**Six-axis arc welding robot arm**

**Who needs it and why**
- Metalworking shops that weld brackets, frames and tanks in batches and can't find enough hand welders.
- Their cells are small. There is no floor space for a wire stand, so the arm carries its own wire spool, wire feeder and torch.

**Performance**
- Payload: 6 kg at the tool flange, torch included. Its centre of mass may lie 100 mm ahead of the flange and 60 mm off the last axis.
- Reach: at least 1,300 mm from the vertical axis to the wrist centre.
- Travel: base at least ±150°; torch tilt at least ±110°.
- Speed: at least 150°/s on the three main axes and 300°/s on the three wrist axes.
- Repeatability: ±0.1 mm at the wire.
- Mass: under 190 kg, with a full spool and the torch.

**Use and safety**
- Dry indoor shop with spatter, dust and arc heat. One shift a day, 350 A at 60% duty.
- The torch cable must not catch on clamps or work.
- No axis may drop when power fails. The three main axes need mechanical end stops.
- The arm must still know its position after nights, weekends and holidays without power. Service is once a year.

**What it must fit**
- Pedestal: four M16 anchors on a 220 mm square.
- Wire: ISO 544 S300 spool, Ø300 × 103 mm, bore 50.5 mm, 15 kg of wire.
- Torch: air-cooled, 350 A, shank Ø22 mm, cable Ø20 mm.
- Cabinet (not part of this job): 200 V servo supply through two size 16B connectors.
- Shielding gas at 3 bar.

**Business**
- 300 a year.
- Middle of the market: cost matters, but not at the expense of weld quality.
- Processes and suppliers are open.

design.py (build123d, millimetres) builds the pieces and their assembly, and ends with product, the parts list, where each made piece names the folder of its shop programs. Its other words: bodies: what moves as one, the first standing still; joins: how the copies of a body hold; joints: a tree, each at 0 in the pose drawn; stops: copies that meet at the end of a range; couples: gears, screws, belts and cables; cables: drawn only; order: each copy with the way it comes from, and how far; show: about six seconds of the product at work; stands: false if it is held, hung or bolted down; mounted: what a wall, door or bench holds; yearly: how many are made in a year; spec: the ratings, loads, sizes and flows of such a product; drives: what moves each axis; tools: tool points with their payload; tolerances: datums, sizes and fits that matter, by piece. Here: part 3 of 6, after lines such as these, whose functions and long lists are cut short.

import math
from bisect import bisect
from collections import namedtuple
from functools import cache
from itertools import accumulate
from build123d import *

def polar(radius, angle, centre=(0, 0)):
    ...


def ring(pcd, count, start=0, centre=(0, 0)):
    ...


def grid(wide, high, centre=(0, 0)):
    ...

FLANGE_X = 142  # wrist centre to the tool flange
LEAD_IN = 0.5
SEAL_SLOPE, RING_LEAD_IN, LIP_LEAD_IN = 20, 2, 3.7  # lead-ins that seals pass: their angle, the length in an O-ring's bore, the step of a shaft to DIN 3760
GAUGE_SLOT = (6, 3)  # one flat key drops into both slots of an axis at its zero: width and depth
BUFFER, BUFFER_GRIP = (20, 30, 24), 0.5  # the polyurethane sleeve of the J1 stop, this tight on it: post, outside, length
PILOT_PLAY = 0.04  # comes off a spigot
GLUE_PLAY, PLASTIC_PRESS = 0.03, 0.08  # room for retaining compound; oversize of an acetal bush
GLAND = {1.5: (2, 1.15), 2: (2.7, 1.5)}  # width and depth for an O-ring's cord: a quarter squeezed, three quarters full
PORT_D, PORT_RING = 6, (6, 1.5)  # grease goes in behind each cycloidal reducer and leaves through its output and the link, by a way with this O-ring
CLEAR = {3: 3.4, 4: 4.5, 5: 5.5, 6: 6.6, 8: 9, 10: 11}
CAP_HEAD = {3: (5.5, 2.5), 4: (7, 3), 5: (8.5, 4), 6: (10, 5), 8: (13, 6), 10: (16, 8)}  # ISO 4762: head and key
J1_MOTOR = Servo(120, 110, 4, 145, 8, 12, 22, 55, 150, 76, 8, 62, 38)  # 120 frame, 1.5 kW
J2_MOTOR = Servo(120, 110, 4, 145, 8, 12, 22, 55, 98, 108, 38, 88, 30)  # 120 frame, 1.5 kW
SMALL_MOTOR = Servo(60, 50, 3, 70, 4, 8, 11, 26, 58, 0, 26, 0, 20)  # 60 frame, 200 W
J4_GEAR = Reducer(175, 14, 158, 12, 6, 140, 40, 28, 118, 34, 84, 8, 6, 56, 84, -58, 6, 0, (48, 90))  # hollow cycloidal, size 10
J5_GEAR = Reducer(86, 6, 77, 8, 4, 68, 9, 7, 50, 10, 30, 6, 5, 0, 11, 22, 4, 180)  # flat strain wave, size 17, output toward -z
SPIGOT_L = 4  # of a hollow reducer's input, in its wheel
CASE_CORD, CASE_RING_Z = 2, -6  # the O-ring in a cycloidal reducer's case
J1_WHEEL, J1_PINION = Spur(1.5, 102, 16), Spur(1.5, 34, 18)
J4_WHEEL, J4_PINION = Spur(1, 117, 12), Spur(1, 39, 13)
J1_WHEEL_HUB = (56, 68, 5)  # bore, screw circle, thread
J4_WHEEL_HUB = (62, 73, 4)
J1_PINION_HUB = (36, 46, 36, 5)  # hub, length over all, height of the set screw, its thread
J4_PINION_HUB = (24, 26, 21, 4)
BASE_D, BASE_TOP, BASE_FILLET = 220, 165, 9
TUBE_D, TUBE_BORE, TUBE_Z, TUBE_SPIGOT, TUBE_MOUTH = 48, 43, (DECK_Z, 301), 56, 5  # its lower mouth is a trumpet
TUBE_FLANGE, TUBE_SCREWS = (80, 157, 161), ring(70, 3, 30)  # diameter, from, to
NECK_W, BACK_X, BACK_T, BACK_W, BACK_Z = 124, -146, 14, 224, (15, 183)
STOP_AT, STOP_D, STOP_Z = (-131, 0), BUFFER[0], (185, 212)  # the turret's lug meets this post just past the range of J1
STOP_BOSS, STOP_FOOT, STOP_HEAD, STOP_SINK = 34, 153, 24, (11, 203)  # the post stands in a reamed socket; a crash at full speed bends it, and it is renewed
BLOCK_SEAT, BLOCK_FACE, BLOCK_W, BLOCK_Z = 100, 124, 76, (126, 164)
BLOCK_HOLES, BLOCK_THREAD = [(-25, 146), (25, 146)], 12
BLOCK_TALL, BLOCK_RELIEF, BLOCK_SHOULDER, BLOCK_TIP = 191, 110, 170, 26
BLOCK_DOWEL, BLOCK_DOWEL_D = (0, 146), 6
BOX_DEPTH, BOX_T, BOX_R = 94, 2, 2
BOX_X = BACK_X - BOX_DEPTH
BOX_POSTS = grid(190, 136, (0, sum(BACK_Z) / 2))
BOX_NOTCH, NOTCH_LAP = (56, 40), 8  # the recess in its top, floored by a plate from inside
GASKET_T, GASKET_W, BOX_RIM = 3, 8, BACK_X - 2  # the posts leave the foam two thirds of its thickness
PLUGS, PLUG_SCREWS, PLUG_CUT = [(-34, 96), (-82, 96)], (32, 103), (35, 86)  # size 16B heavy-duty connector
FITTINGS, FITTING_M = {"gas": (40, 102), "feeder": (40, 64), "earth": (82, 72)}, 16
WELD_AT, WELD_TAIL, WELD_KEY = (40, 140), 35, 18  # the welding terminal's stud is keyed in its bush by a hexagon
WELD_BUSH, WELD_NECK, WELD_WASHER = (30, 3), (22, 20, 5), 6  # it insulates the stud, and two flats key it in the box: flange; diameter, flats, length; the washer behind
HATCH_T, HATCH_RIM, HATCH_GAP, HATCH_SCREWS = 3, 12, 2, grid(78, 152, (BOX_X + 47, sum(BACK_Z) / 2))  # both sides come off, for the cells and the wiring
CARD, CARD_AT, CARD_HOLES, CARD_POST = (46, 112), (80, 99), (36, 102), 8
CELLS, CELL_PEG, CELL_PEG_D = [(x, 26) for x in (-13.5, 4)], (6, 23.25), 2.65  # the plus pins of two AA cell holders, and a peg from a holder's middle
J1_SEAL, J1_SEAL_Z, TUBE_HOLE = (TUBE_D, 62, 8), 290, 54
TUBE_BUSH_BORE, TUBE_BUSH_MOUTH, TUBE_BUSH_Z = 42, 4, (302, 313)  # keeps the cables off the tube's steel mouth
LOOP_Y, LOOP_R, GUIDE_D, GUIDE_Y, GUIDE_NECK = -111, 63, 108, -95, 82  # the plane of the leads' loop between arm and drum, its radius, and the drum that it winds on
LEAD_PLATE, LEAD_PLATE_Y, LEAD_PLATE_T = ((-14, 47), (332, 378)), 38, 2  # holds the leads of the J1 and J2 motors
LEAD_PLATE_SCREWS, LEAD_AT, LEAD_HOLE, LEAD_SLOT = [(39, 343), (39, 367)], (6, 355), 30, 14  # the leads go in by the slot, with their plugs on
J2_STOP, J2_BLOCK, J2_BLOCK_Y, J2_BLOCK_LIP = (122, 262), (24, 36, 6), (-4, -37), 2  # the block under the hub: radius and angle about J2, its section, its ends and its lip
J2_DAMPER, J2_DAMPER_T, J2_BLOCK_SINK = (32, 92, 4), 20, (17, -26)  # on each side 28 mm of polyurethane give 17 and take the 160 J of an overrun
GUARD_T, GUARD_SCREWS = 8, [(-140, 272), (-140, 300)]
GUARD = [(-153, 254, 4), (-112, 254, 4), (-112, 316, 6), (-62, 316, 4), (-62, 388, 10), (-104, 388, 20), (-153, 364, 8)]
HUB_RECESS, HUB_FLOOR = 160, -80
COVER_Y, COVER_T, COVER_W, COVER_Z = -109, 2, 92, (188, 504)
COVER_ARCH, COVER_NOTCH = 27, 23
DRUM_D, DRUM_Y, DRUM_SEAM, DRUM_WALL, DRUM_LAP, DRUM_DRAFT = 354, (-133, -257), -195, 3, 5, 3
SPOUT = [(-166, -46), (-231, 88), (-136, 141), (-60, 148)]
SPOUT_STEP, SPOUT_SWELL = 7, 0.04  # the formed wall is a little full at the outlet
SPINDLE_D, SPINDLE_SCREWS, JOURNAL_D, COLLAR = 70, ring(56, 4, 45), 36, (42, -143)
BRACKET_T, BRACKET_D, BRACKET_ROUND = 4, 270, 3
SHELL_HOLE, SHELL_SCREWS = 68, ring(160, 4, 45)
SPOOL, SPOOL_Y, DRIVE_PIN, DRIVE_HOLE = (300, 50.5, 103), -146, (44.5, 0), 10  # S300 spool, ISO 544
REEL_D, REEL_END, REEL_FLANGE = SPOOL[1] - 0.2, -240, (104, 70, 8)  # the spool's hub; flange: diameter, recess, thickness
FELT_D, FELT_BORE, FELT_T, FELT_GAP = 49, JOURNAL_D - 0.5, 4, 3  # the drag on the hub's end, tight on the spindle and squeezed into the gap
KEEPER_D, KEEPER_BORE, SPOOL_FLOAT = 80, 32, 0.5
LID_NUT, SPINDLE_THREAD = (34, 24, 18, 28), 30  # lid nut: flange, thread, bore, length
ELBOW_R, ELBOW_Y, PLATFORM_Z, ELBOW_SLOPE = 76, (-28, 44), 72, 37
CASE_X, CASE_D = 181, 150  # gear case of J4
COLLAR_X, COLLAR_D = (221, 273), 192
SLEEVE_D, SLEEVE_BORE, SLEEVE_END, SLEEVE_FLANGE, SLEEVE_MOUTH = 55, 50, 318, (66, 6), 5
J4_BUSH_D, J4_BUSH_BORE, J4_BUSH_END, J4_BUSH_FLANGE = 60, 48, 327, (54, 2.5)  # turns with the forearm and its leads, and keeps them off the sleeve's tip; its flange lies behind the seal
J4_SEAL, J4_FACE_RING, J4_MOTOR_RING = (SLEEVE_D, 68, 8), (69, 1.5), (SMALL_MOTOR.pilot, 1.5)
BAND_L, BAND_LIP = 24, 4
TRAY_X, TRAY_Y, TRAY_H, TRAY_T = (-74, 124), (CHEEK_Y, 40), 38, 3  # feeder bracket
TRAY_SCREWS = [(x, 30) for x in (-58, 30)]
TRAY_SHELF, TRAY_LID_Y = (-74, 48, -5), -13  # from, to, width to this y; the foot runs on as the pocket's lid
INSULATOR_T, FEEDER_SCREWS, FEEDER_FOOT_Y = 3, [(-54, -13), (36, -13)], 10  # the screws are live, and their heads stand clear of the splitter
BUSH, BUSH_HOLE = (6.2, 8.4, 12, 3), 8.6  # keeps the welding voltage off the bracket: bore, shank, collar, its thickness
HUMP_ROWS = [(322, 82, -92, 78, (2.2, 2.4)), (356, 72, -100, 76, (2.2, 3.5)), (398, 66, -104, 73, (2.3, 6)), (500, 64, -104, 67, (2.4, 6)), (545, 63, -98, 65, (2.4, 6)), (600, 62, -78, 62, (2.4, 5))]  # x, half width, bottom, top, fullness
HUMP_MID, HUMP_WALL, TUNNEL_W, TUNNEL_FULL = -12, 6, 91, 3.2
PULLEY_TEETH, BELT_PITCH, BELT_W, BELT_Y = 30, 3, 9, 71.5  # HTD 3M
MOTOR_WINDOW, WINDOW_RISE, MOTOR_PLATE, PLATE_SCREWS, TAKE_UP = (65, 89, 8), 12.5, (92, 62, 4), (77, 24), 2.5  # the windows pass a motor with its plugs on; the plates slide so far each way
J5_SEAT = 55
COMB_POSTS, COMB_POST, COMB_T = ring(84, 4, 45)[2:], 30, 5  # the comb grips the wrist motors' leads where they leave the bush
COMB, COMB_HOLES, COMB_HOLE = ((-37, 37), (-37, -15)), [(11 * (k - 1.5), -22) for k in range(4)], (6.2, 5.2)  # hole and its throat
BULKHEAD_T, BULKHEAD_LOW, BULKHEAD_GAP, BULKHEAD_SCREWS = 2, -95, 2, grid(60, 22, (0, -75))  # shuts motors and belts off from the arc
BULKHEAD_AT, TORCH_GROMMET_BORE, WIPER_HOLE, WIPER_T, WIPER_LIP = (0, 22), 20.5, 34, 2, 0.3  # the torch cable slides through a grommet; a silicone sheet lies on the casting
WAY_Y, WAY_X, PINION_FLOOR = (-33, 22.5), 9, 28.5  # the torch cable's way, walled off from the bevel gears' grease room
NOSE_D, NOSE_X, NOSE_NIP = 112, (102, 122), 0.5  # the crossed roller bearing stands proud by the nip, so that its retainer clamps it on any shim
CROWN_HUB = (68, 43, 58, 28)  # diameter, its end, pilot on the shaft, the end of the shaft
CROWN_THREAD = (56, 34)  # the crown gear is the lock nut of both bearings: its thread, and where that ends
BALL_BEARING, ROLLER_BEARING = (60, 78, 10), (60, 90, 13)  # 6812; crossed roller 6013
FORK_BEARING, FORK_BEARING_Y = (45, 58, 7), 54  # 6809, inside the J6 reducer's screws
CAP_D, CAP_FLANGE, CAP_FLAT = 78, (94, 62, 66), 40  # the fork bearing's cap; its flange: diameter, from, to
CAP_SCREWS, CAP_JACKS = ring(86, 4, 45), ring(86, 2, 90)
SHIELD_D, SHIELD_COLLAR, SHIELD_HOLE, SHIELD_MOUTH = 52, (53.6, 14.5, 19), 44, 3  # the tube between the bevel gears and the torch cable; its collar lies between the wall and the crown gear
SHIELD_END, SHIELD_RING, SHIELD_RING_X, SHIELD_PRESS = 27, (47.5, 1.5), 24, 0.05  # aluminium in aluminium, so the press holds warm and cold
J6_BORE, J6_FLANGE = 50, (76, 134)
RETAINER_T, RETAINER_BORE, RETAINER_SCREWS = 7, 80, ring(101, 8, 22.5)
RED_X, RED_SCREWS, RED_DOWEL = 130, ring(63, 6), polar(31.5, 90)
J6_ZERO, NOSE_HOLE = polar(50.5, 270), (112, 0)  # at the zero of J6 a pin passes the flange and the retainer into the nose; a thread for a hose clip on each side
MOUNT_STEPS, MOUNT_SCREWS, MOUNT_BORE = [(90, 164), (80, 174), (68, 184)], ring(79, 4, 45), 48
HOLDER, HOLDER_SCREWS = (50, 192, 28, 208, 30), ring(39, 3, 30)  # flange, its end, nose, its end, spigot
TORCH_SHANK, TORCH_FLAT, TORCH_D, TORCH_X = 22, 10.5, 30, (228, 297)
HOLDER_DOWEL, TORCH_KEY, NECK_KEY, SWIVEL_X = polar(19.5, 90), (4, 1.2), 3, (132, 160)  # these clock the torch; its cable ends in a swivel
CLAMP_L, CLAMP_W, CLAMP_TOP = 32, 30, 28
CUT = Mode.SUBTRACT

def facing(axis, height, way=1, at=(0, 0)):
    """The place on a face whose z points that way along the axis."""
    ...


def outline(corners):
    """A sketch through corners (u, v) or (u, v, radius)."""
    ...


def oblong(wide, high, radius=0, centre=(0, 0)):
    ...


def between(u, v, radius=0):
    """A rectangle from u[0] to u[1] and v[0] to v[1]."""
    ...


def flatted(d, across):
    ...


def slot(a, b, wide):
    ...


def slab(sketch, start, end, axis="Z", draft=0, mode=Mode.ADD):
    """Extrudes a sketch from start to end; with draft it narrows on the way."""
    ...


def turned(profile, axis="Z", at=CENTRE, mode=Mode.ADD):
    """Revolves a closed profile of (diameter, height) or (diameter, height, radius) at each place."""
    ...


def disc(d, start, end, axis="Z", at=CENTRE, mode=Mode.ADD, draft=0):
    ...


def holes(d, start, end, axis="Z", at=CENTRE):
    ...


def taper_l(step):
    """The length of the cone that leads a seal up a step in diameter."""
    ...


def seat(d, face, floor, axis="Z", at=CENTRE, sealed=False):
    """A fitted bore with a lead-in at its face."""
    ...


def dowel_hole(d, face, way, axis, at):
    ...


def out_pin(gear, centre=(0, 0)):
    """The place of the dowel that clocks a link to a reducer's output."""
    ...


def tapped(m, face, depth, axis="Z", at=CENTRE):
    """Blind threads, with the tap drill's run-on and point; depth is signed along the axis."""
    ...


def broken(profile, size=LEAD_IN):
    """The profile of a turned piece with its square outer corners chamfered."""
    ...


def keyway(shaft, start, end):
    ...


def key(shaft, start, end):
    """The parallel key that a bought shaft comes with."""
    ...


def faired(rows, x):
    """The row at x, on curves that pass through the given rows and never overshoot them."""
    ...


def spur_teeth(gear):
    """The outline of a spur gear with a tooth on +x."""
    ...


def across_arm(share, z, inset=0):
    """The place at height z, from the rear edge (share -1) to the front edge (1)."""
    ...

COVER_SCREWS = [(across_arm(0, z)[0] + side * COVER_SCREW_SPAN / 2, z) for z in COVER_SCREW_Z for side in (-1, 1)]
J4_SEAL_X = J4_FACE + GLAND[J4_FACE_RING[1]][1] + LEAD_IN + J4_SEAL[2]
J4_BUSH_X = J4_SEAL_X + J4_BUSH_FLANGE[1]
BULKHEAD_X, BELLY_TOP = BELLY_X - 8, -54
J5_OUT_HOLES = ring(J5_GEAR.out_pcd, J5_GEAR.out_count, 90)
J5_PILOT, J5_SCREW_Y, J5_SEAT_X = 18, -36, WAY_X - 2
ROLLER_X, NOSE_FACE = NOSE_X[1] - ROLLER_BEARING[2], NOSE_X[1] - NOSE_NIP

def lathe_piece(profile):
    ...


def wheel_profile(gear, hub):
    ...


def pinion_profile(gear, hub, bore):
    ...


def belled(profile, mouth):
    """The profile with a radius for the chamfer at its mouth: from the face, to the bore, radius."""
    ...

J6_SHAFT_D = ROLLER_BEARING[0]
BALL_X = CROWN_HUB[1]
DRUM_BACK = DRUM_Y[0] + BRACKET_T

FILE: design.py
CROWN_SEAT, CROWN_SEAT_X = CROWN_HUB[2] - 0.01, CROWN_THREAD[1] + 2
KEEPER_Z = (FELT_GAP - REEL_END, SPOOL[2] + SPOOL_FLOAT - SPOOL_Y, -DRUM_Y[1] - DRUM_WALL)  # its boss, its flange, its end
SPINDLE_END, REEL_BACK = KEEPER_Z[2] - 0.5, -SPOOL_Y - REEL_FLANGE[2]
MOUTHS = {
    "tube_bush": ((TUBE_BUSH_BORE + 2 * TUBE_BUSH_MOUTH, TUBE_BUSH_Z[1]), (TUBE_BUSH_BORE, TUBE_BUSH_Z[1] - TUBE_BUSH_MOUTH), TUBE_BUSH_MOUTH),
    "cable_tube": ((TUBE_BORE + 2 * TUBE_MOUTH, TUBE_Z[0]), (TUBE_BORE, TUBE_Z[0] + TUBE_MOUTH), TUBE_MOUTH),
    "gear_shield": ((SHIELD_HOLE + 2 * SHIELD_MOUTH, WAY_X), (SHIELD_HOLE, WAY_X + SHIELD_MOUTH), SHIELD_MOUTH),
    "j4_sleeve": ((SLEEVE_BORE + 2 * SLEEVE_MOUTH, CASE_X - SLEEVE_FLANGE[1]), (SLEEVE_BORE, CASE_X - SLEEVE_FLANGE[1] + SLEEVE_MOUTH), SLEEVE_MOUTH),
    "j4_bush": ((J4_BUSH_BORE + 2 * SLEEVE_MOUTH, J4_BUSH_END), (J4_BUSH_BORE, J4_BUSH_END - SLEEVE_MOUTH), SLEEVE_MOUTH),
}
PROFILES = {
    "cable_tube": broken([*MOUTHS["cable_tube"][1::-1], (TUBE_SPIGOT - PILOT_PLAY, TUBE_Z[0]), (TUBE_SPIGOT - PILOT_PLAY, TUBE_FLANGE[1]), (TUBE_FLANGE[0], TUBE_FLANGE[1]), (TUBE_FLANGE[0], TUBE_FLANGE[2]), (TUBE_D, TUBE_FLANGE[2]),
                          (TUBE_D, TUBE_Z[1] - taper_l(LIP_LEAD_IN)), (TUBE_D - LIP_LEAD_IN, TUBE_Z[1]), (TUBE_BORE + 0.4, TUBE_Z[1]), (TUBE_BORE, TUBE_Z[1] - 0.5)]),
    "tube_bush": broken([(TUBE_BUSH_BORE, TUBE_BUSH_Z[0]), *((TUBE_HOLE + PLASTIC_PRESS, z) for z in TUBE_BUSH_Z), *MOUTHS["tube_bush"][:2]], 0.4),
    "j1_stop": broken([(CLEAR[6], STOP_FOOT), (STOP_D - PILOT_PLAY, STOP_FOOT), (STOP_D - PILOT_PLAY, STOP_Z[0] - LEAD_IN), (STOP_D, STOP_Z[0]), (STOP_D, STOP_Z[0] + BUFFER[2]), (STOP_HEAD, STOP_Z[0] + BUFFER[2]), (STOP_HEAD, STOP_Z[1]),
                       (STOP_SINK[0], STOP_Z[1]), STOP_SINK, (CLEAR[6], STOP_SINK[1])]),
    "bearing_cap": broken([(FORK_BEARING[1] + 0.03, FORK_BEARING_Y), (CAP_D - PILOT_PLAY, FORK_BEARING_Y), (CAP_D - PILOT_PLAY, CAP_FLANGE[1]), CAP_FLANGE[:2], CAP_FLANGE[::2],
                           (FORK_BEARING[1] - 4, CAP_FLANGE[2]), (FORK_BEARING[1] - 4, CAP_FLANGE[1] - 0.5), (FORK_BEARING[1] + 0.03, CAP_FLANGE[1] - 0.5)]),
    "j1_wheel": wheel_profile(J1_WHEEL, J1_WHEEL_HUB),
    "j4_wheel": wheel_profile(J4_WHEEL, J4_WHEEL_HUB),
    "j1_pinion": pinion_profile(J1_PINION, J1_PINION_HUB, J1_MOTOR.shaft),
    "j4_pinion": pinion_profile(J4_PINION, J4_PINION_HUB, SMALL_MOTOR.shaft),
    # the drum's pieces stand along -y, so their heights are distances from the arm's middle plane
    "spindle": broken([(22.5, -HUB_FLOOR), (SPINDLE_D, -HUB_FLOOR), (SPINDLE_D, -DRUM_BACK), (COLLAR[0], -DRUM_BACK), (COLLAR[0], -COLLAR[1]), (JOURNAL_D, -COLLAR[1]), (JOURNAL_D, KEEPER_Z[0]), (KEEPER_BORE - 0.1, KEEPER_Z[0]),
                       (KEEPER_BORE - 0.1, SPINDLE_END), (LID_NUT[1], SPINDLE_END), (LID_NUT[1], SPINDLE_END - SPINDLE_THREAD), (22.5, SPINDLE_END - SPINDLE_THREAD)]),
    "spool_hub": broken([(REEL_FLANGE[1], REEL_BACK), (REEL_FLANGE[0], REEL_BACK), (REEL_FLANGE[0], -SPOOL_Y), (REEL_D, -SPOOL_Y), (REEL_D, -REEL_END), (JOURNAL_D + 0.2, -REEL_END), (JOURNAL_D + 0.2, -COLLAR[1]), (REEL_FLANGE[1], -COLLAR[1])]),
    "keeper": broken([(KEEPER_BORE, KEEPER_Z[0]), (FELT_D, KEEPER_Z[0]), (FELT_D, KEEPER_Z[1]), (KEEPER_D, KEEPER_Z[1]), (KEEPER_D, KEEPER_Z[2]), (KEEPER_BORE, KEEPER_Z[2])]),
    "loop_guide": broken([(SPINDLE_D + 0.4, -HUB_FLOOR), (GUIDE_NECK, -HUB_FLOOR), (GUIDE_NECK, -GUIDE_Y), (GUIDE_D, -GUIDE_Y), (GUIDE_D, -DRUM_BACK - 0.4), (SPINDLE_D + 0.4, -DRUM_BACK - 0.4)], 1),
    "lid_nut": broken([(LID_NUT[2], -DRUM_Y[1] - LID_NUT[3]), (LID_NUT[1], -DRUM_Y[1] - LID_NUT[3]), (LID_NUT[1], -DRUM_Y[1]), (LID_NUT[0], -DRUM_Y[1]), (LID_NUT[0], -DRUM_Y[1] + 3), (LID_NUT[2], -DRUM_Y[1] + 3)]),

    # these stand along x
    "j4_band": broken([(J4_GEAR.flange_d + 0.2, COLLAR_X[1] + 0.5), (COLLAR_D + 1, COLLAR_X[1] + 0.5), (COLLAR_D + 1, COLLAR_X[1] + BAND_L + 1), (J4_GEAR.flange_d - 3, COLLAR_X[1] + BAND_L + 1), (J4_GEAR.flange_d - 3, COLLAR_X[1] + J4_GEAR.flange_t + BAND_LIP),
                       (J4_GEAR.body_d + 4, COLLAR_X[1] + J4_GEAR.flange_t + BAND_LIP), (J4_GEAR.body_d + 4, COLLAR_X[1] + J4_GEAR.flange_t), (J4_GEAR.flange_d + 0.2, COLLAR_X[1] + J4_GEAR.flange_t)]),
    "j4_sleeve": broken([*MOUTHS["j4_sleeve"][1::-1], (SLEEVE_FLANGE[0], CASE_X - SLEEVE_FLANGE[1]), (SLEEVE_FLANGE[0], CASE_X), (SLEEVE_D, CASE_X), (SLEEVE_D, SLEEVE_END - taper_l(LIP_LEAD_IN)),
                         (SLEEVE_D - LIP_LEAD_IN, SLEEVE_END), (SLEEVE_BORE + 0.6, SLEEVE_END), (SLEEVE_BORE, SLEEVE_END - 0.8)]),
    "j4_bush": broken([(J4_BUSH_FLANGE[0], J4_SEAL_X), (J4_SEAL[1] - 0.2, J4_SEAL_X), (J4_SEAL[1] - 0.2, J4_BUSH_X), (J4_BUSH_D - 0.2, J4_BUSH_X), (J4_BUSH_D - 0.2, J4_BUSH_END), *MOUTHS["j4_bush"][:2],
                       (J4_BUSH_BORE, SLEEVE_END + 3.5), (SLEEVE_BORE + 1, SLEEVE_END + 1), (J4_BUSH_FLANGE[0], SLEEVE_END + 1)], 0.3),
    "gear_shield": broken([*MOUTHS["gear_shield"][1::-1], (SHIELD_D + SHIELD_PRESS, WAY_X), (SHIELD_D + SHIELD_PRESS, SHIELD_COLLAR[1]), SHIELD_COLLAR[:2], SHIELD_COLLAR[::2], (J6_BORE - 0.2, SHIELD_COLLAR[2]),
                           (J6_BORE - 0.2, SHIELD_END), (SHIELD_HOLE + 2, SHIELD_END), (SHIELD_HOLE, SHIELD_END - 2)], 0.4),
    "j6_shaft": broken([(J6_BORE, CROWN_HUB[3]), (CROWN_THREAD[0], CROWN_HUB[3]), (CROWN_THREAD[0], CROWN_SEAT_X), (CROWN_SEAT, CROWN_SEAT_X), (CROWN_SEAT, BALL_X + 0.5), (J6_SHAFT_D, BALL_X + 0.5), (J6_SHAFT_D, NOSE_X[1]), (69, NOSE_X[1]), (69, NOSE_X[1] + 1), (J6_FLANGE[0] - PILOT_PLAY, NOSE_X[1] + 1), (J6_FLANGE[0] - PILOT_PLAY, J6_FLANGE[1]), (J6_BORE, J6_FLANGE[1])]),
    "j6_spacer": broken([(J6_SHAFT_D + 0.2, BALL_X + BALL_BEARING[2]), (65.5, BALL_X + BALL_BEARING[2]), (65.5, ROLLER_X), (J6_SHAFT_D + 0.2, ROLLER_X)]),
    "retainer": broken([(RETAINER_BORE, NOSE_X[1]), (NOSE_D, NOSE_X[1]), (NOSE_D, NOSE_X[1] + RETAINER_T), (RETAINER_BORE, NOSE_X[1] + RETAINER_T)]),
    "tool_flange": broken([(J6_FLANGE[0], RED_X), (NOSE_D, RED_X), (NOSE_D, FLANGE_X), (J6_BORE, FLANGE_X), (J6_BORE, J6_FLANGE[1]), (J6_FLANGE[0], J6_FLANGE[1])]),
    "torch_mount": broken([(MOUNT_BORE - 4, FLANGE_X - 4), (J6_BORE - 0.1, FLANGE_X - 4), (J6_BORE - 0.1, FLANGE_X), *((d, x) for (d, end), start in zip(MOUNT_STEPS, [FLANGE_X] + [s[1] for s in MOUNT_STEPS]) for x in (start, end)),
                           (HOLDER[4], MOUNT_STEPS[-1][1]), (HOLDER[4], MOUNT_STEPS[-1][1] - 14), (MOUNT_BORE - 4, MOUNT_STEPS[-1][1] - 14)], 0.8),
    "torch_holder": broken([(TORCH_SHANK, MOUNT_STEPS[-1][1] - 12), (HOLDER[4] - PILOT_PLAY, MOUNT_STEPS[-1][1] - 12), (HOLDER[4] - PILOT_PLAY, MOUNT_STEPS[-1][1]), (HOLDER[0], MOUNT_STEPS[-1][1]), (HOLDER[0], HOLDER[1]), (HOLDER[2] + 3, HOLDER[1]),
                            (HOLDER[2] + 3, HOLDER[3] - 5), (HOLDER[2] - 2, HOLDER[3]), (TORCH_SHANK, HOLDER[3])]),
}
HOLDER_SET_X, HOLDER_SET_M = 199, 5


def make_cable_tube():
    with BuildPart() as tube:
        turned(belled(PROFILES["cable_tube"], MOUTHS["cable_tube"]))
        holes(CLEAR[4], *TUBE_FLANGE[1:], at=TUBE_SCREWS)
    return tube.part


def make_j1_stop():
    return lathe_piece(PROFILES["j1_stop"])


def make_tube_bush():
    return lathe_piece(belled(PROFILES["tube_bush"], MOUTHS["tube_bush"]))


def make_gear_shield():
    """Pressed into the grease room's wall with sealant; its O-ring runs in the crown gear's bore."""
    wide = GLAND[SHIELD_RING[1]][0]
    with BuildPart() as shield:
        turned(belled(PROFILES["gear_shield"], MOUTHS["gear_shield"]))
        turned(grid(4, wide, (SHIELD_RING[0] + 2, SHIELD_RING_X)), mode=CUT)
    return shield.part


def make_bearing_cap():
    """The fork's bearing floats in it; two screws in the spare threads jack it out."""
    d, low, high = CAP_FLANGE
    with BuildPart() as cap:
        turned(PROFILES["bearing_cap"])
        slab(between((CAP_FLAT, d), (-d, d)), low, high, mode=CUT)
        holes(CLEAR[4], low, high, at=CAP_SCREWS)
        holes(4, low, high, at=CAP_JACKS)
    return cap.part


def hobbed(blank, gear):
    """The blank less its tooth gaps."""
    gaps = Face(Wire.make_circle(gear.module * gear.teeth), [spur_teeth(gear)])
    return blank - Solid.extrude(gaps, (0, 0, gear.face + 2)).moved(Pos(0, 0, -1))


def wheel(gear, hub):
    with BuildPart() as blank:
        turned(wheel_profile(gear, hub))
        holes(CLEAR[hub[2]], 0, gear.face, at=ring(hub[1], 6))
    return hobbed(blank.part, gear)


def pinion(gear, hub, bore):
    with BuildPart() as blank:
        turned(pinion_profile(gear, hub, bore))
        keyway(bore, 0, hub[1])
        holes(hub[3], 0, hub[0], "Y", [(0, hub[2])])
    return hobbed(blank.part, gear)


def make_j1_wheel():
    return wheel(J1_WHEEL, J1_WHEEL_HUB)


def make_j4_wheel():
    return wheel(J4_WHEEL, J4_WHEEL_HUB)


def make_j1_pinion():
    return pinion(J1_PINION, J1_PINION_HUB, J1_MOTOR.shaft)


def make_j4_pinion():
    return pinion(J4_PINION, J4_PINION_HUB, SMALL_MOTOR.shaft)


def make_spindle():
    with BuildPart() as spindle:
        turned(PROFILES["spindle"])
        holes(CLEAR[6], -HUB_FLOOR, -DRUM_BACK, at=SPINDLE_SCREWS)
    return spindle.part


def make_spool_hub():
    with BuildPart() as hub:
        turned(PROFILES["spool_hub"])
        holes(4, REEL_BACK, -SPOOL_Y, at=[DRIVE_PIN])
    return hub.part


def make_loop_guide():
    return lathe_piece(PROFILES["loop_guide"])


def make_keeper():
    return lathe_piece(PROFILES["keeper"])


LID_NUT_PINS, LID_NUT_PIN = ring(29, 2), 2.5


def make_lid_nut():
    with BuildPart() as nut:
        turned(PROFILES["lid_nut"])
        holes(LID_NUT_PIN, -DRUM_Y[1], -DRUM_Y[1] + 3, at=LID_NUT_PINS)  # for a pin spanner
    return nut.part


BAND_SCREWS = ring(J4_GEAR.pcd, J4_GEAR.count, 15)


def make_j4_band():
    with BuildPart() as band:
        turned(PROFILES["j4_band"])
        holes(CLEAR[6], COLLAR_X[1] + J4_GEAR.flange_t, COLLAR_X[1] + J4_GEAR.flange_t + BAND_LIP, at=BAND_SCREWS)
    return band.part


def make_j4_sleeve():
    return lathe_piece(belled(PROFILES["j4_sleeve"], MOUTHS["j4_sleeve"]))


def make_j4_bush():
    return lathe_piece(belled(PROFILES["j4_bush"], MOUTHS["j4_bush"]))


def make_j6_shaft():
    with BuildPart() as shaft:
        turned(PROFILES["j6_shaft"])
        tapped(5, J6_FLANGE[1], -7.5, at=RED_SCREWS)
        holes(4, J6_FLANGE[1], J6_FLANGE[1] - 6, at=[RED_DOWEL])
    return shaft.part


def make_j6_spacer():
    return lathe_piece(PROFILES["j6_spacer"])


RETAINER_SINK, RED_SINK, MOUNT_SINK = 4.2, 5.2, 156


def make_retainer():
    top = NOSE_X[1] + RETAINER_T
    with BuildPart() as retainer:
        turned(PROFILES["retainer"])
        holes(CLEAR[4], NOSE_X[1], top, at=RETAINER_SCREWS)
        holes(7.5, top - RETAINER_SINK, top, at=RETAINER_SCREWS)
        holes(5, NOSE_X[1], top, at=[J6_ZERO])
    return retainer.part


def make_tool_flange():
    with BuildPart() as flange:
        turned(PROFILES["tool_flange"])
        holes(CLEAR[5], RED_X, FLANGE_X, at=RED_SCREWS)
        holes(9, FLANGE_X - RED_SINK, FLANGE_X, at=RED_SCREWS)
        holes(4, RED_X, FLANGE_X, at=[RED_DOWEL, J6_ZERO])
        tapped(4, FLANGE_X, -7.5, at=MOUNT_SCREWS)
    return flange.part


def make_torch_mount():
    top = MOUNT_STEPS[-1][1]
    with BuildPart() as mount:
        turned(PROFILES["torch_mount"])
        holes(CLEAR[4], FLANGE_X, top, at=MOUNT_SCREWS)
        holes(8, MOUNT_SINK, top, at=MOUNT_SCREWS)
        tapped(4, top, -10, at=HOLDER_SCREWS)
        holes(4, FLANGE_X, FLANGE_X + 8, at=[RED_DOWEL])
        dowel_hole(4, top, -1, "Z", HOLDER_DOWEL)
    return mount.part


def make_torch_holder():
    with BuildPart() as holder:
        turned(PROFILES["torch_holder"])
        holes(CLEAR[4], MOUNT_STEPS[-1][1], HOLDER[1], at=HOLDER_SCREWS)
        holes(4, MOUNT_STEPS[-1][1], HOLDER[1], at=[HOLDER_DOWEL])
        holes(HOLDER_SET_M, -HOLDER[2], HOLDER[2], "Y", [(0, HOLDER_SET_X)])
        wide, deep = TORCH_KEY
        slab(between((0, TORCH_SHANK / 2 + deep), (-wide / 2, wide / 2)), FLANGE_X, HOLDER[3], mode=CUT)
    return holder.part


# ---- Milled pieces
CLAMP_SCREW_Z, CLAMP_SLIT, CLAMP_BORE = 20, 2, 24
CLAMP_OUTLINE = [(-CLAMP_W / 2, -16, 8), (CLAMP_W / 2, -16, 8), (CLAMP_W / 2, CLAMP_TOP, 3), (-CLAMP_W / 2, CLAMP_TOP, 3)]


def make_torch_clamp():
    """A slit block that draws the body's collet shut on the neck."""
    with BuildPart() as clamp:
        slab(outline(CLAMP_OUTLINE), 0, CLAMP_L)
        seat(CLAMP_BORE, CLAMP_L, 0)
        slab(between((-CLAMP_SLIT / 2, CLAMP_SLIT / 2), (0, CLAMP_TOP)), 0, CLAMP_L, mode=CUT)
        place = [(CLAMP_SCREW_Z, CLAMP_L / 2)]
        holes(5, -CLAMP_W / 2, 0, "X", place)
        holes(CLEAR[5], 0, CLAMP_W / 2, "X", place)
        holes(9, CLAMP_W / 2 - 5, CLAMP_W / 2, "X", place)
    return clamp.part


J2_BLOCK_L = J2_BLOCK_Y[0] - J2_BLOCK_Y[1]


def stop_section(more):
    wide, long, radius = J2_BLOCK
    return oblong(wide + 2 * more, long + 2 * more, radius + more)


def make_j2_stop():
    """Stands in a pocket of the turret, which takes the blow off its screw; its lip keeps the damper on."""
    with BuildPart() as block:
        slab(stop_section(-0.05), 0, J2_BLOCK_L)
        slab(stop_section(J2_BLOCK_LIP), J2_BLOCK_L - J2_BLOCK_LIP, J2_BLOCK_L)
        holes(CLEAR[10], 0, J2_BLOCK_L)
        holes(J2_BLOCK_SINK[0], J2_BLOCK_Y[0] - J2_BLOCK_SINK[1], J2_BLOCK_L)
    return block.part


def block_outline(top):
    upper = [(BLOCK_W / 2, BLOCK_SHOULDER, 3), (BLOCK_TIP / 2, top, 3)] if top > BLOCK_SHOULDER else [(BLOCK_W / 2, top, 3)]
    half = [(BLOCK_W / 2, BLOCK_Z[0], 3), *upper]
    return half + [(-x, z, radius) for x, z, radius in half[::-1]]


BLOCK_SINK, BLOCK_SLOT = BLOCK_SEAT + 12, ((0, BLOCK_TALL + 5), (0, BLOCK_TALL - 4))


def side_block(top):
    with BuildPart() as block:
        slab(outline(block_outline(top)), BLOCK_SEAT, BLOCK_FACE, "Y")
        holes(CLEAR[8], BLOCK_SEAT, BLOCK_FACE, "Y", BLOCK_HOLES)
        holes(14, BLOCK_SINK, BLOCK_FACE, "Y", BLOCK_HOLES)
        dowel_hole(BLOCK_DOWEL_D, BLOCK_SEAT, 1, "Y", BLOCK_DOWEL)
    return block.part


def make_tall_block():
    with BuildPart() as block:
        add(side_block(BLOCK_TALL))
        slab(between((-BLOCK_W, BLOCK_W), (BASE_TOP + 1, BLOCK_TALL)), BLOCK_SEAT, BLOCK_RELIEF, "Y", mode=CUT)  # clears the reducer's case
        slab(slot(*BLOCK_SLOT, GAUGE_SLOT[0]), BLOCK_SEAT, BLOCK_FACE, "Y", mode=CUT)
    return block.part


POINTER_AT = (0, BLOCK_FACE - 8)


def make_low_block():
    with BuildPart() as block:
        add(side_block(BLOCK_Z[1]))
        holes(10, BLOCK_Z[1], BLOCK_Z[1] - 10, at=[POINTER_AT])
    return block.part


# ---- Sheet pieces
def make_rear_guard():
    with BuildPart() as guard:
        slab(outline(GUARD), 0, GUARD_T)
        holes(CLEAR[8], 0, GUARD_T, at=GUARD_SCREWS)
    return guard.part


def flat_piece(sketch, thickness):
    with BuildPart() as piece:
        slab(sketch, 0, thickness)
    return piece.part


def damper_sketch():
    with BuildSketch() as sketch:
        add(oblong(*J2_DAMPER))
        add(stop_section(-BUFFER_GRIP / 2), mode=CUT)
    return sketch.sketch


def make_j2_damper():
    return flat_piece(damper_sketch(), J2_DAMPER_T)


def lead_plate_sketch():
    with BuildSketch() as sketch:
        add(between(*LEAD_PLATE, 4))
        with Locations(LEAD_AT):
            Circle(LEAD_HOLE / 2, mode=CUT)
            Rectangle(LEAD_SLOT, 2 * LEAD_HOLE, align=(Align.CENTER, Align.MIN), mode=CUT)
        with Locations(LEAD_PLATE_SCREWS):
            Circle(CLEAR[5] / 2, mode=CUT)
    return sketch.sketch


def make_lead_plate():
    return flat_piece(lead_plate_sketch(), LEAD_PLATE_T)


def cover_sketch():
    """The arm's cover follows its bow, with an arch for the harness at each end."""
    low, high = COVER_Z[0] + 0.5, COVER_Z[1] - 0.5
    with BuildSketch() as sketch:
        with BuildLine():
            rear, front = ([(across_arm(0, z)[0] + side * COVER_W / 2, z) for z in (low, (low + high) / 2, high)] for side in (-1, 1))
            ThreePointArc(*rear)
            ThreePointArc(*front)
            Line(rear[0], front[0])
            Line(rear[2], front[2])
        make_face()
        for z, radius in ((low, COVER_ARCH - 3), (high, COVER_NOTCH)):
            with Locations(across_arm(0, z)):
                Circle(radius, mode=CUT)
        with Locations(COVER_SCREWS):
            Circle(CLEAR[4] / 2, mode=CUT)
    return sketch.sketch


def make_arm_cover():
    with BuildPart() as cover:
        slab(cover_sketch(), 0, COVER_T)
    return cover.part


SPOUT_WAY = math.degrees(math.atan2(SPOUT[2][1] - SPOUT[1][1], SPOUT[2][0] - SPOUT[1][0])) + 90  # where the wire leaves
SPOUT_MID = ((SPOUT[1][0] + SPOUT[2][0]) / 2, (SPOUT[1][1] + SPOUT[2][1]) / 2)
OUTLET_Y, OUTLET_M = -222, 16


def bracket_outline():
    """A disc behind the drum, with an arm that backs the spout."""
    with BuildSketch() as sketch:
        Circle(BRACKET_D / 2)
        add(outline([(-120, -16), (-186, 20, 5), (-216, 84, 5), (-140, 126, 5), (-118, 86), (-60, 100)]))
        fillet([v for v in sketch.vertices() if v.X < 0 and math.hypot(v.X, v.Y) < BRACKET_D / 2 + 12], 6)
    return sketch.sketch


def bracket_sketch():
    with BuildSketch() as sketch:
        add(bracket_outline())
        Circle(COLLAR[0] / 2 + 0.25, mode=CUT)
        with Locations(SPINDLE_SCREWS):
            Circle(CLEAR[6] / 2, mode=CUT)
    return sketch.sketch


def make_spool_bracket():
    """Its rim is rounded on the side where the leads' loop passes."""
    with BuildPart() as bracket:
        slab(bracket_sketch(), 0, BRACKET_T)
        fillet(bracket.faces().sort_by(Axis.Z)[0].outer_wire().edges(), BRACKET_ROUND)
        holes(4, 0, BRACKET_T, at=SHELL_SCREWS)
    return bracket.part


def felt_sketch():
    with BuildSketch() as sketch:
        Circle(FELT_D / 2)
        Circle(FELT_BORE / 2, mode=CUT)
    return sketch.sketch


def make_felt():
    with BuildPart() as felt:
        slab(felt_sketch(), 0, FELT_T)
    return felt.part


def plate_sketch():
    """A motor plate, slotted along the belt."""
    with BuildSketch() as sketch:
        add(oblong(*MOTOR_PLATE[:2], 4))
        Circle(SMALL_MOTOR.pilot / 2 + 0.15, mode=CUT)
        for x, y in grid(*PLATE_SCREWS):
            add(slot((x - TAKE_UP, y), (x + TAKE_UP, y), CLEAR[4]), mode=CUT)
    return sketch.sketch


PLATE_MOTOR_SCREWS = ring(SMALL_MOTOR.pcd, 4, 45)


def make_motor_plate():
    with BuildPart() as plate:
        slab(plate_sketch(), 0, MOTOR_PLATE[2])
        holes(4, 0, MOTOR_PLATE[2], at=PLATE_MOTOR_SCREWS)
    return plate.part


def comb_sketch():
    hole, throat = COMB_HOLE
    with BuildSketch() as sketch:
        add(between(*COMB, 4))
        with Locations(COMB_HOLES):
            Circle(hole / 2, mode=CUT)
            Rectangle(throat, 2 * hole, align=(Align.CENTER, Align.MIN), mode=CUT)
        fillet(sketch.vertices().group_by(Axis.Y)[-1].filter_by_position(Axis.X, COMB_HOLES[0][0] - hole, COMB_HOLES[-1][0] + hole), 2)
        with Locations(COMB_POSTS):
            Circle(CLEAR[5] / 2, mode=CUT)
    return sketch.sketch


def make_lead_comb():
    return flat_piece(comb_sketch(), COMB_T)


def tunnel_arch(inset, low):
    """The tunnel's outline at the bulkhead, in arcs, down to a level edge."""
    half, high = TUNNEL_W / 2 - inset, faired([row[:4] for row in HUMP_ROWS], BULKHEAD_X)[3] - HUMP_WALL - HUMP_MID - inset
    flank = [(half * math.cos(math.radians(turn)) ** (2 / TUNNEL_FULL), HUMP_MID + high * math.sin(math.radians(turn)) ** (2 / TUNNEL_FULL)) for turn in (0, 7, 20, 36, 52, 66, 78)]
    arch = [*flank, (0, HUMP_MID + high), *((-y, z) for y, z in flank[::-1])]
    with BuildSketch() as sketch:
        with BuildLine():
            for k in range(0, len(arch) - 1, 2):
                ThreePointArc(*arch[k:k + 3])
            Polyline(arch[-1], (-half, low), (half, low), arch[0])
        make_face()
        fillet(sketch.vertices().group_by(Axis.Y)[0], 3)
    return sketch.sketch


def bulkhead_sketch():
    with BuildSketch() as sketch:
        add(tunnel_arch(BULKHEAD_GAP, BULKHEAD_LOW))
        with Locations(BULKHEAD_AT):
            Circle(LEAD_HOLE / 2, mode=CUT)
        with Locations(BULKHEAD_SCREWS):
            Circle(CLEAR[4] / 2, mode=CUT)
    return sketch.sketch


def make_bulkhead():
    return flat_piece(bulkhead_sketch(), BULKHEAD_T)


def wiper_sketch():
    with BuildSketch() as sketch:
        add(tunnel_arch(-WIPER_LIP, BELLY_TOP))
        with Locations(BULKHEAD_AT):
            Circle(WIPER_HOLE / 2, mode=CUT)
    return sketch.sketch


def make_bulkhead_seal():
    return flat_piece(wiper_sketch(), WIPER_T)


def insulator_sketch():
    with BuildSketch() as sketch:
        add(between((TRAY_SHELF[0] + 4, TRAY_SHELF[1] + 3), (TRAY_Y[0] + 8, FEEDER_FOOT_Y + 2), 4))
        with Locations(FEEDER_SCREWS):
            Circle(CLEAR[6] / 2, mode=CUT)
    return sketch.sketch


def make_insulator():
    with BuildPart() as sheet:
        slab(insulator_sketch(), 0, INSULATOR_T)
    return sheet.part


TRAY_TOP = PLATFORM_Z + TRAY_H
KEY_HOLE = 13  # lets the feeder's bushes, screws and key through the foot


def make_feeder_bracket():
    """A channel on the platform: foot, web and shelf."""
    near, far = TRAY_Y
    t, r = TRAY_T, 2 * TRAY_T
    with BuildPart() as bracket:
        slab(outline([(far, PLATFORM_Z), (far, PLATFORM_Z + t), (near + t, PLATFORM_Z + t, t), (near + t, TRAY_TOP - t, t), (TRAY_SHELF[2], TRAY_TOP - t), (TRAY_SHELF[2], TRAY_TOP), (near, TRAY_TOP, r), (near, PLATFORM_Z, r)]), *TRAY_X, "X")
        slab(between((TRAY_SHELF[1], TRAY_X[1]), (near, far)), PLATFORM_Z + t, TRAY_TOP, mode=CUT)
        slab(between((TRAY_SHELF[1], TRAY_X[1]), (near, TRAY_LID_Y)), PLATFORM_Z, TRAY_TOP, mode=CUT)
        holes(CLEAR[6], PLATFORM_Z, PLATFORM_Z + t, at=TRAY_SCREWS)
        holes(KEY_HOLE, PLATFORM_Z, PLATFORM_Z + t, at=FEEDER_SCREWS)
        holes(BUSH_HOLE, TRAY_TOP - t, TRAY_TOP, at=FEEDER_SCREWS)
    return bracket.part


def plug_screws():
    return [place for at in PLUGS for place in grid(*PLUG_SCREWS, at)]


def box_side_sketch(inset=0, window=0, screw=CLEAR[4]):
    """The box's section, or what lies inside its wall."""
    (low, high), rear, corner = (BACK_Z[0] + inset, BACK_Z[1] - inset), BOX_X + inset, BOX_R + BOX_T - inset
    with BuildSketch() as sketch:
        add(outline([(BOX_RIM, low), (rear, low, corner), (rear, high, corner), (BOX_RIM, high)]))
        if window:
            add(between((rear + window, BOX_RIM - window), (low + window, high - window), 8), mode=CUT)
        if screw:
            with Locations(HATCH_SCREWS):
                Circle(screw / 2, mode=CUT)
    return sketch.sketch


def make_box_side():
    return flat_piece(box_side_sketch(), BOX_T)


def hatch_frame_sketch():
    return box_side_sketch(BOX_T, HATCH_RIM, 0)


def make_hatch_frame():
    """Welded in so deep that the side, on the box's rim, leaves the foam two thirds of its thickness."""
    with BuildPart() as frame:
        slab(hatch_frame_sketch(), 0, HATCH_T)
        holes(4, 0, HATCH_T, at=HATCH_SCREWS)
    return frame.part


def hatch_gasket_sketch():
    return box_side_sketch(BOX_T, HATCH_RIM)


def make_hatch_gasket():
    return flat_piece(hatch_gasket_sketch(), GASKET_T)


def notch_floor_sketch():
    half, rear = BOX_NOTCH[0] / 2 + NOTCH_LAP, BACK_X - BOX_NOTCH[1] - NOTCH_LAP
    return outline([(BOX_RIM, -half), (BOX_RIM, half), (rear, half, 8), (rear, -half, 8)])


def make_notch_floor():
    return flat_piece(notch_floor_sketch(), BOX_T)


def gasket_sketch():
    high, middle = BACK_Z[1] - BACK_Z[0], (0, sum(BACK_Z) / 2)
    with BuildSketch() as sketch:
        add(oblong(BACK_W, high, 0, middle))
        add(oblong(BACK_W - 2 * GASKET_W, high - 2 * GASKET_W, 3, middle), mode=CUT)
    return sketch.sketch


def make_box_gasket():
    return flat_piece(gasket_sketch(), GASKET_T)


def weld_hole():
    return flatted(WELD_NECK[0] + 0.3, WELD_NECK[1] + 0.3).moved(Pos(*WELD_AT))


def make_connector_box():
    """Back, top and bottom, folded from one blank; the frames of the sides and the notch's floor are welded in all round."""
    (low, high), half, t, r = BACK_Z, BACK_W / 2 - BOX_T, BOX_T, BOX_R
    with BuildPart() as box:
        slab(outline([(BOX_RIM, low), (BOX_X, low, r + t), (BOX_X, high, r + t), (BOX_RIM, high), (BOX_RIM, high - t), (BOX_X + t, high - t, r), (BOX_X + t, low + t, r), (BOX_RIM, low + t)]), -half, half, "Y")
        slab(between((BACK_X - BOX_NOTCH[1], BACK_X + 10), (-BOX_NOTCH[0] / 2, BOX_NOTCH[0] / 2), 8), high - t, high, mode=CUT)
        for at in PLUGS:
            slab(oblong(*PLUG_CUT, 2, at), BOX_X, BOX_X + t, "X", mode=CUT)
        holes(CLEAR[4], BOX_X, BOX_X + t, "X", plug_screws())
        holes(CLEAR[6], BOX_X, BOX_X + t, "X", BOX_POSTS)
        holes(FITTING_M + 0.4, BOX_X, BOX_X + t, "X", FITTINGS.values())
        slab(weld_hole(), BOX_X, BOX_X + t, "X", mode=CUT)
    return box.part


def make_battery_card():
    with BuildPart() as card:
        slab(oblong(*CARD, 2), 0, 1.6)
        holes(3.2, 0, 1.6, at=grid(*CARD_HOLES))
        holes(CELL_PEG_D, 0, 1.6, at=[(x + side * CELL_PEG[0], side * CELL_PEG[1]) for x, _ in CELLS for side in (-1, 1)])
    return card.part


# ---- Spool drum: two vacuum-formed trays, open toward -z, the closed face at z = 0
def drum_form(lid, inset, rim):
    """The outside of a tray, or with inset its inside; the shell nests in the lid's skirt."""
    depth = DRUM_SEAM - DRUM_Y[1] if lid else DRUM_Y[0] - DRUM_SEAM + DRUM_LAP
    shrink = inset + (0 if lid else DRUM_WALL + 0.8)
    flare = math.tan(math.radians(DRUM_DRAFT))
    mouth = DRUM_D + 2 * (DRUM_SEAM - DRUM_Y[1] + rim) * flare - 2 * shrink
    with BuildSketch() as spout:
        add(outline([(x if lid else -x, z) for x, z in SPOUT] + [(0, 0)]))
        offset(amount=rim * flare - shrink, kind=Kind.INTERSECTION)
        fillet(spout.vertices().sort_by_distance((0, 0, 0))[-2:], 12 - shrink)
    with BuildPart() as form:
        slab(spout.sketch, -depth - rim, -inset - SPOUT_STEP * lid, draft=DRUM_DRAFT)
        fillet(form.faces().sort_by(Axis.Z)[-1].edges(), 6 - inset)
        turned([(0, -depth - rim), (mouth, -depth - rim), (mouth - 2 * (depth + rim - inset) * flare, -inset, 8 - inset), (0, -inset)])
    return form.part


def drum_tray(lid):
    with BuildPart() as tray:
        add(drum_form(lid, 0, 0))
        add(drum_form(lid, DRUM_WALL, 1), mode=CUT)
    return tray.part


def outlet_place():
    """On the outside of the lid's spout, z pointing out of it."""
    lean = math.radians(DRUM_DRAFT)
    at = polar((OUTLET_Y - DRUM_SEAM) * math.tan(lean), SPOUT_WAY, SPOUT_MID)
    return Plane((*at, DRUM_Y[1] - OUTLET_Y), z_dir=(*polar(math.cos(lean), SPOUT_WAY), math.sin(lean))).location


def make_drum_lid():
    with BuildPart() as lid:
        add(drum_tray(True))
        holes(LID_NUT[1] + 0.5, -DRUM_WALL, 0)
        with Locations(outlet_place()):
            Cylinder(OUTLET_M / 2 + 0.25, 4 * DRUM_WALL, mode=CUT)
    return lid.part


def make_drum_shell():
    with BuildPart() as shell:
        add(drum_tray(False))
        holes(SHELL_HOLE, -DRUM_WALL, 0)
        holes(CLEAR[4], -DRUM_WALL, 0, at=SHELL_SCREWS)
    return shell.part


# ---- Bought: servo motors, each with its rotor, brake and encoder
def rotor_d(motor):
    return round(0.5 * motor.frame)


def motor_square(motor, flutes=True):
    with BuildSketch() as square:
        add(oblong(motor.frame, motor.frame, motor.frame / 15))
        if flutes:  # room for the flange screws and their key
            for x, y in ring(motor.pcd, 4, 45):
                add(oblong(4 * motor.m, 4 * motor.m, motor.m, (x + math.copysign(motor.m - 0.6, x), y + math.copysign(motor.m - 0.6, y))), mode=CUT)
    return square.sketch

def motor_sockets(motor):
    """The power and encoder sockets on the +y side: diameter, where they begin and end, and height."""
    half, cap = motor.frame / 2, -motor.stack - motor.brake_l - motor.cap_l / 2
    if motor is J1_MOTOR:
        return (46, half - 4, half + 14, -94), (36, 20, half + 2, cap)
    if motor is J2_MOTOR:
        return (34, half - 4, half + 12, -72), (26, 34, half - 6, cap + 2)
    return (16, half - 2, half + 10, -motor.stack + 12), (14, half - 6, half + 10, cap)


MOTOR_PLUG, ANGLE_PLUG, J2_PLUG_L = (24, 17, 13), (30, 22, 18, 34), (46, 32)  # the plug on the J1 motor: diameter, height, its gland and that gland's end


def make_motor_plug():
    """Keyed and latched, its lead leaving along the motor's flank."""
    with BuildPart() as plug:
        slab(oblong(*MOTOR_PLUG[:2], 2), 0, MOTOR_PLUG[2])
        chamfer(plug.edges().group_by(Axis.Z)[-1], 1)
    return plug.part


def make_angle_plug():
    d, high, gland_d, end = ANGLE_PLUG
    with BuildPart() as plug:
        turned([(0, 0), (d, 0), (d, high, 3), (0, high)])
        disc(gland_d, 0, -end, "X", [(0, high / 2)])
    return plug.part


def round_plug(d, length):
    """A keyed circular plug, with the groove behind its coupling ring."""
    return lathe_piece(broken([(0, 0), (d, 0), (d, 14), (d - 2, 14), (d - 2, 15.5), (d, 15.5), (d, length), (0, length)]))


def plug_places(motor, *frames):
    return [frame * facing("Y", end, 1, (0, z)) for frame in frames for _, _, end, z in motor_sockets(motor)]


@cache
def motor_stator(motor):
    d, start, end, z = motor_sockets(motor)[0]
    with BuildPart() as stator:
        slab(motor_square(motor, False), 0, -motor.flange)
        slab(motor_square(motor), -motor.flange, -motor.stack)
        turned(broken([(0, 0), (motor.pilot - PILOT_PLAY, 0), (motor.pilot - PILOT_PLAY, motor.pilot_l), (0, motor.pilot_l)]))
        holes(CLEAR[motor.m], 0, -motor.flange, at=ring(motor.pcd, 4, 45))
        holes(motor.shaft + 3.06, motor.pilot_l, -motor.stack)
        holes(rotor_d(motor) + 1, -motor.flange - 4, -motor.stack + 8)
        disc(d, start, end, "Y", [(0, z)])
    return stator.part


@cache
def motor_brake(motor):
    end = -motor.stack - motor.brake_l
    with BuildPart() as brake:
        if motor.brake_d:
            turned(broken([(0, -motor.stack), (motor.brake_d, -motor.stack), (motor.brake_d, end), (0, end)], 2))
        else:
            slab(motor_square(motor), -motor.stack, end)
        holes(motor.shaft + 4, -motor.stack, end)
        holes(rotor_d(motor) + 2, -motor.stack - 1.8, -motor.stack - 5.2)
    return brake.part


@cache
def motor_encoder(motor):
    start = -motor.stack - motor.brake_l
    d, near, far, z = motor_sockets(motor)[1]
    with BuildPart() as encoder:
        if motor.cap_d:
            turned([(0, start), (motor.cap_d, start), (motor.cap_d - 2, start - motor.cap_l, 5), (0, start - motor.cap_l)])
        else:
            slab(motor_square(motor), start, start - motor.cap_l)
        disc(d, near, far, "Y", [(0, z)])
        holes(32, start, start - 10)
    return encoder.part


@cache
def motor_rotor(motor, sun=None):
    """Shaft with its key, magnets, brake disc and code disc."""
    journal, back, cap = motor.shaft + 3, -motor.stack, -motor.stack - motor.brake_l
    steps = [(motor.shaft, motor.shaft_l, motor.pilot_l + 1), (journal, motor.pilot_l + 1, -motor.flange - 4.1), (rotor_d(motor), -motor.flange - 4.1, back + 8.1), (journal, back + 8.1, back - 2),
             (rotor_d(motor), back - 2, back - 5), (journal, back - 5, cap - 4), (28, cap - 4, cap - 6)]
    with BuildPart() as rotor:
        turned(broken([(0, motor.shaft_l), *((d, z) for d, *ends in steps for z in ends), (0, cap - 6)]))
        key(motor.shaft, motor.shaft_l - 2, motor.shaft_l * 0.45)
        if sun:
            holes(sun.m, motor.shaft_l, motor.shaft_l - sun.depth)
    return rotor.part


# ---- Bought: reducers, each a case with its main bearings, an output and an input
def flange_holes(gear, start):
    holes(CLEAR[gear.m], 0, gear.flange_t, at=ring(gear.pcd, gear.count, start))


def cycloid_case(gear):
    body, race, pins = gear.body_d - PILOT_PLAY, gear.out_d + 0.1, gear.out_d - 12
    with BuildPart() as case:
        turned(broken([(race, -gear.back), (body, -gear.back), (body, 0), (gear.flange_d, 0), (gear.flange_d, gear.flange_t), (body, gear.flange_t), (body, gear.front), (race, gear.front),
                       (race, gear.front - 14), (pins, gear.front - 14), (pins, 14 - gear.back), (race, 14 - gear.back)]))
        wide, deep = GLAND[CASE_CORD]
        turned([(d, CASE_RING_Z + z) for d, z in grid(2 * deep, wide, (gear.body_d - deep, 0))], mode=CUT)
        flange_holes(gear, 15)
    return case.part


def case_ring(gear):
    return gear.body_d - 2 * GLAND[CASE_CORD][1], CASE_CORD


def cycloid_output(gear, start, hand=1):
    """The carrier with its discs and cranks; hand is -1 where it faces down. The grease's way between the discs is drawn as one hole"""
    rim, waist, room = gear.out_d - PILOT_PLAY, gear.out_d - 13, (gear.bore + 10 if gear.bore else gear.in_d) + 0.1
    with BuildPart() as carrier:
        turned(broken([(room, -gear.back), (rim, -gear.back), (rim, 13.95 - gear.back), (waist, 13.95 - gear.back), (waist, gear.front - 13.95), (rim, gear.front - 13.95), (rim, gear.out_z), (gear.bore, gear.out_z),
                       (gear.bore, gear.out_z - 14), (room, gear.out_z - 14)]))
        holes(gear.out_m, gear.out_z, gear.out_z - 2 * gear.out_m + 1, at=ring(gear.out_pcd, gear.out_count, start))
        dowel_hole(gear.pin, gear.out_z, -1, "Z", out_pin(gear))
        holes(PORT_D, gear.out_z, -gear.back, at=[polar(gear.port[0], hand * gear.port[1])])
        if gear.bore:
            holes(gear.bore + 24.2, 5.9 - gear.back, 16.1 - gear.back)
    return carrier.part


def hollow_input(gear, hub):
    """The centre gear, with a flange and spigot for the maker's wheel."""
    neck, end = gear.bore + 10, gear.out_z - 14.1
    with BuildPart() as sun:
        turned(broken([(gear.bore, gear.in_z - SPIGOT_L), (hub[0] - PILOT_PLAY, gear.in_z - SPIGOT_L), (hub[0] - PILOT_PLAY, gear.in_z), (gear.in_d, gear.in_z), (gear.in_d, gear.in_z + 13), (neck, gear.in_z + 13), (neck, end), (gear.bore, end)]))
        turned([(gear.bore, 6 - gear.back), (gear.bore + 24, 6 - gear.back), (gear.bore + 24, 16 - gear.back), (gear.bore, 16 - gear.back)])  # its teeth and bearing, which hold it in the carrier
        holes(hub[2], gear.in_z, gear.in_z + 11, at=ring(hub[1], 6))
    return sun.part


def input_gear(gear, motor, sun):
    """The input gear, keyed on its motor's shaft and drawn against that shaft's end by a bolt."""
    floor, end = motor.shaft_l - sun.gap, gear.out_z - 15
    bore, sink = motor.shaft + 0.02, CAP_HEAD[sun.m][0] + 1
    with BuildPart() as piece:
        turned(broken([(bore, gear.in_z), (gear.in_d, gear.in_z), (gear.in_d, sun.shank), (sun.nose, sun.shank + taper_l(gear.in_d - sun.nose)), (sun.nose, end),
                       (sink, end), (sink, sun.head), (CLEAR[sun.m], sun.head), (CLEAR[sun.m], floor), (bore, floor)], 0.3))
        keyway(motor.shaft, gear.in_z, floor)
    return piece.part


def make_j5_reducer_case():
    gear = J5_GEAR
    with BuildPart() as case:
        turned(broken([(gear.out_d + 0.1, -gear.back), (gear.body_d - PILOT_PLAY, -gear.back), (gear.body_d - PILOT_PLAY, 0), (gear.flange_d, 0), (gear.flange_d, gear.flange_t), (gear.body_d - 4, gear.flange_t), (gear.body_d - 4, gear.front + 2),
                       (14.06, gear.front + 2), (14.06, gear.front - 1), (gear.out_d + 0.1, gear.front - 1)]))
        flange_holes(gear, 22.5)
    return case.part


def make_j5_reducer_output():
    gear = J5_GEAR
    with BuildPart() as output:
        turned(broken([(0, -gear.out_z - 4), (J5_PILOT - PILOT_PLAY, -gear.out_z - 4), (J5_PILOT - PILOT_PLAY, -gear.out_z), (gear.out_d, -gear.out_z), (gear.out_d, gear.front - 1.1), (42, gear.front - 1.1), (42, 0), (0, 0)]))
        holes(gear.out_m, -gear.out_z, -1, at=J5_OUT_HOLES)
        dowel_hole(gear.pin, -gear.out_z, 1, "Z", out_pin(gear))
    return output.part


def wave_generator(gear, cam, low, high, shoulder):
    with BuildPart() as shaft:
        turned(broken([(0, low), (cam, low), (cam, high), (14, high), (14, shoulder), (gear.in_d, shoulder), (gear.in_d, gear.in_z), (0, gear.in_z)]))
        key(gear.in_d, gear.in_z - 1, shoulder + 1)
    return shaft.part


PULLEY_L = BELT_W + 3
PULLEY_Y, PULLEY_SCREW = BELT_Y - PULLEY_L / 2, [(0, PULLEY_L / 2)]
PINION_BACK = 41.5


def make_j5_reducer_input():
    return wave_generator(J5_GEAR, 41.8, 0.5, J5_GEAR.front - 1.1, PULLEY_Y - J5_SEAT)
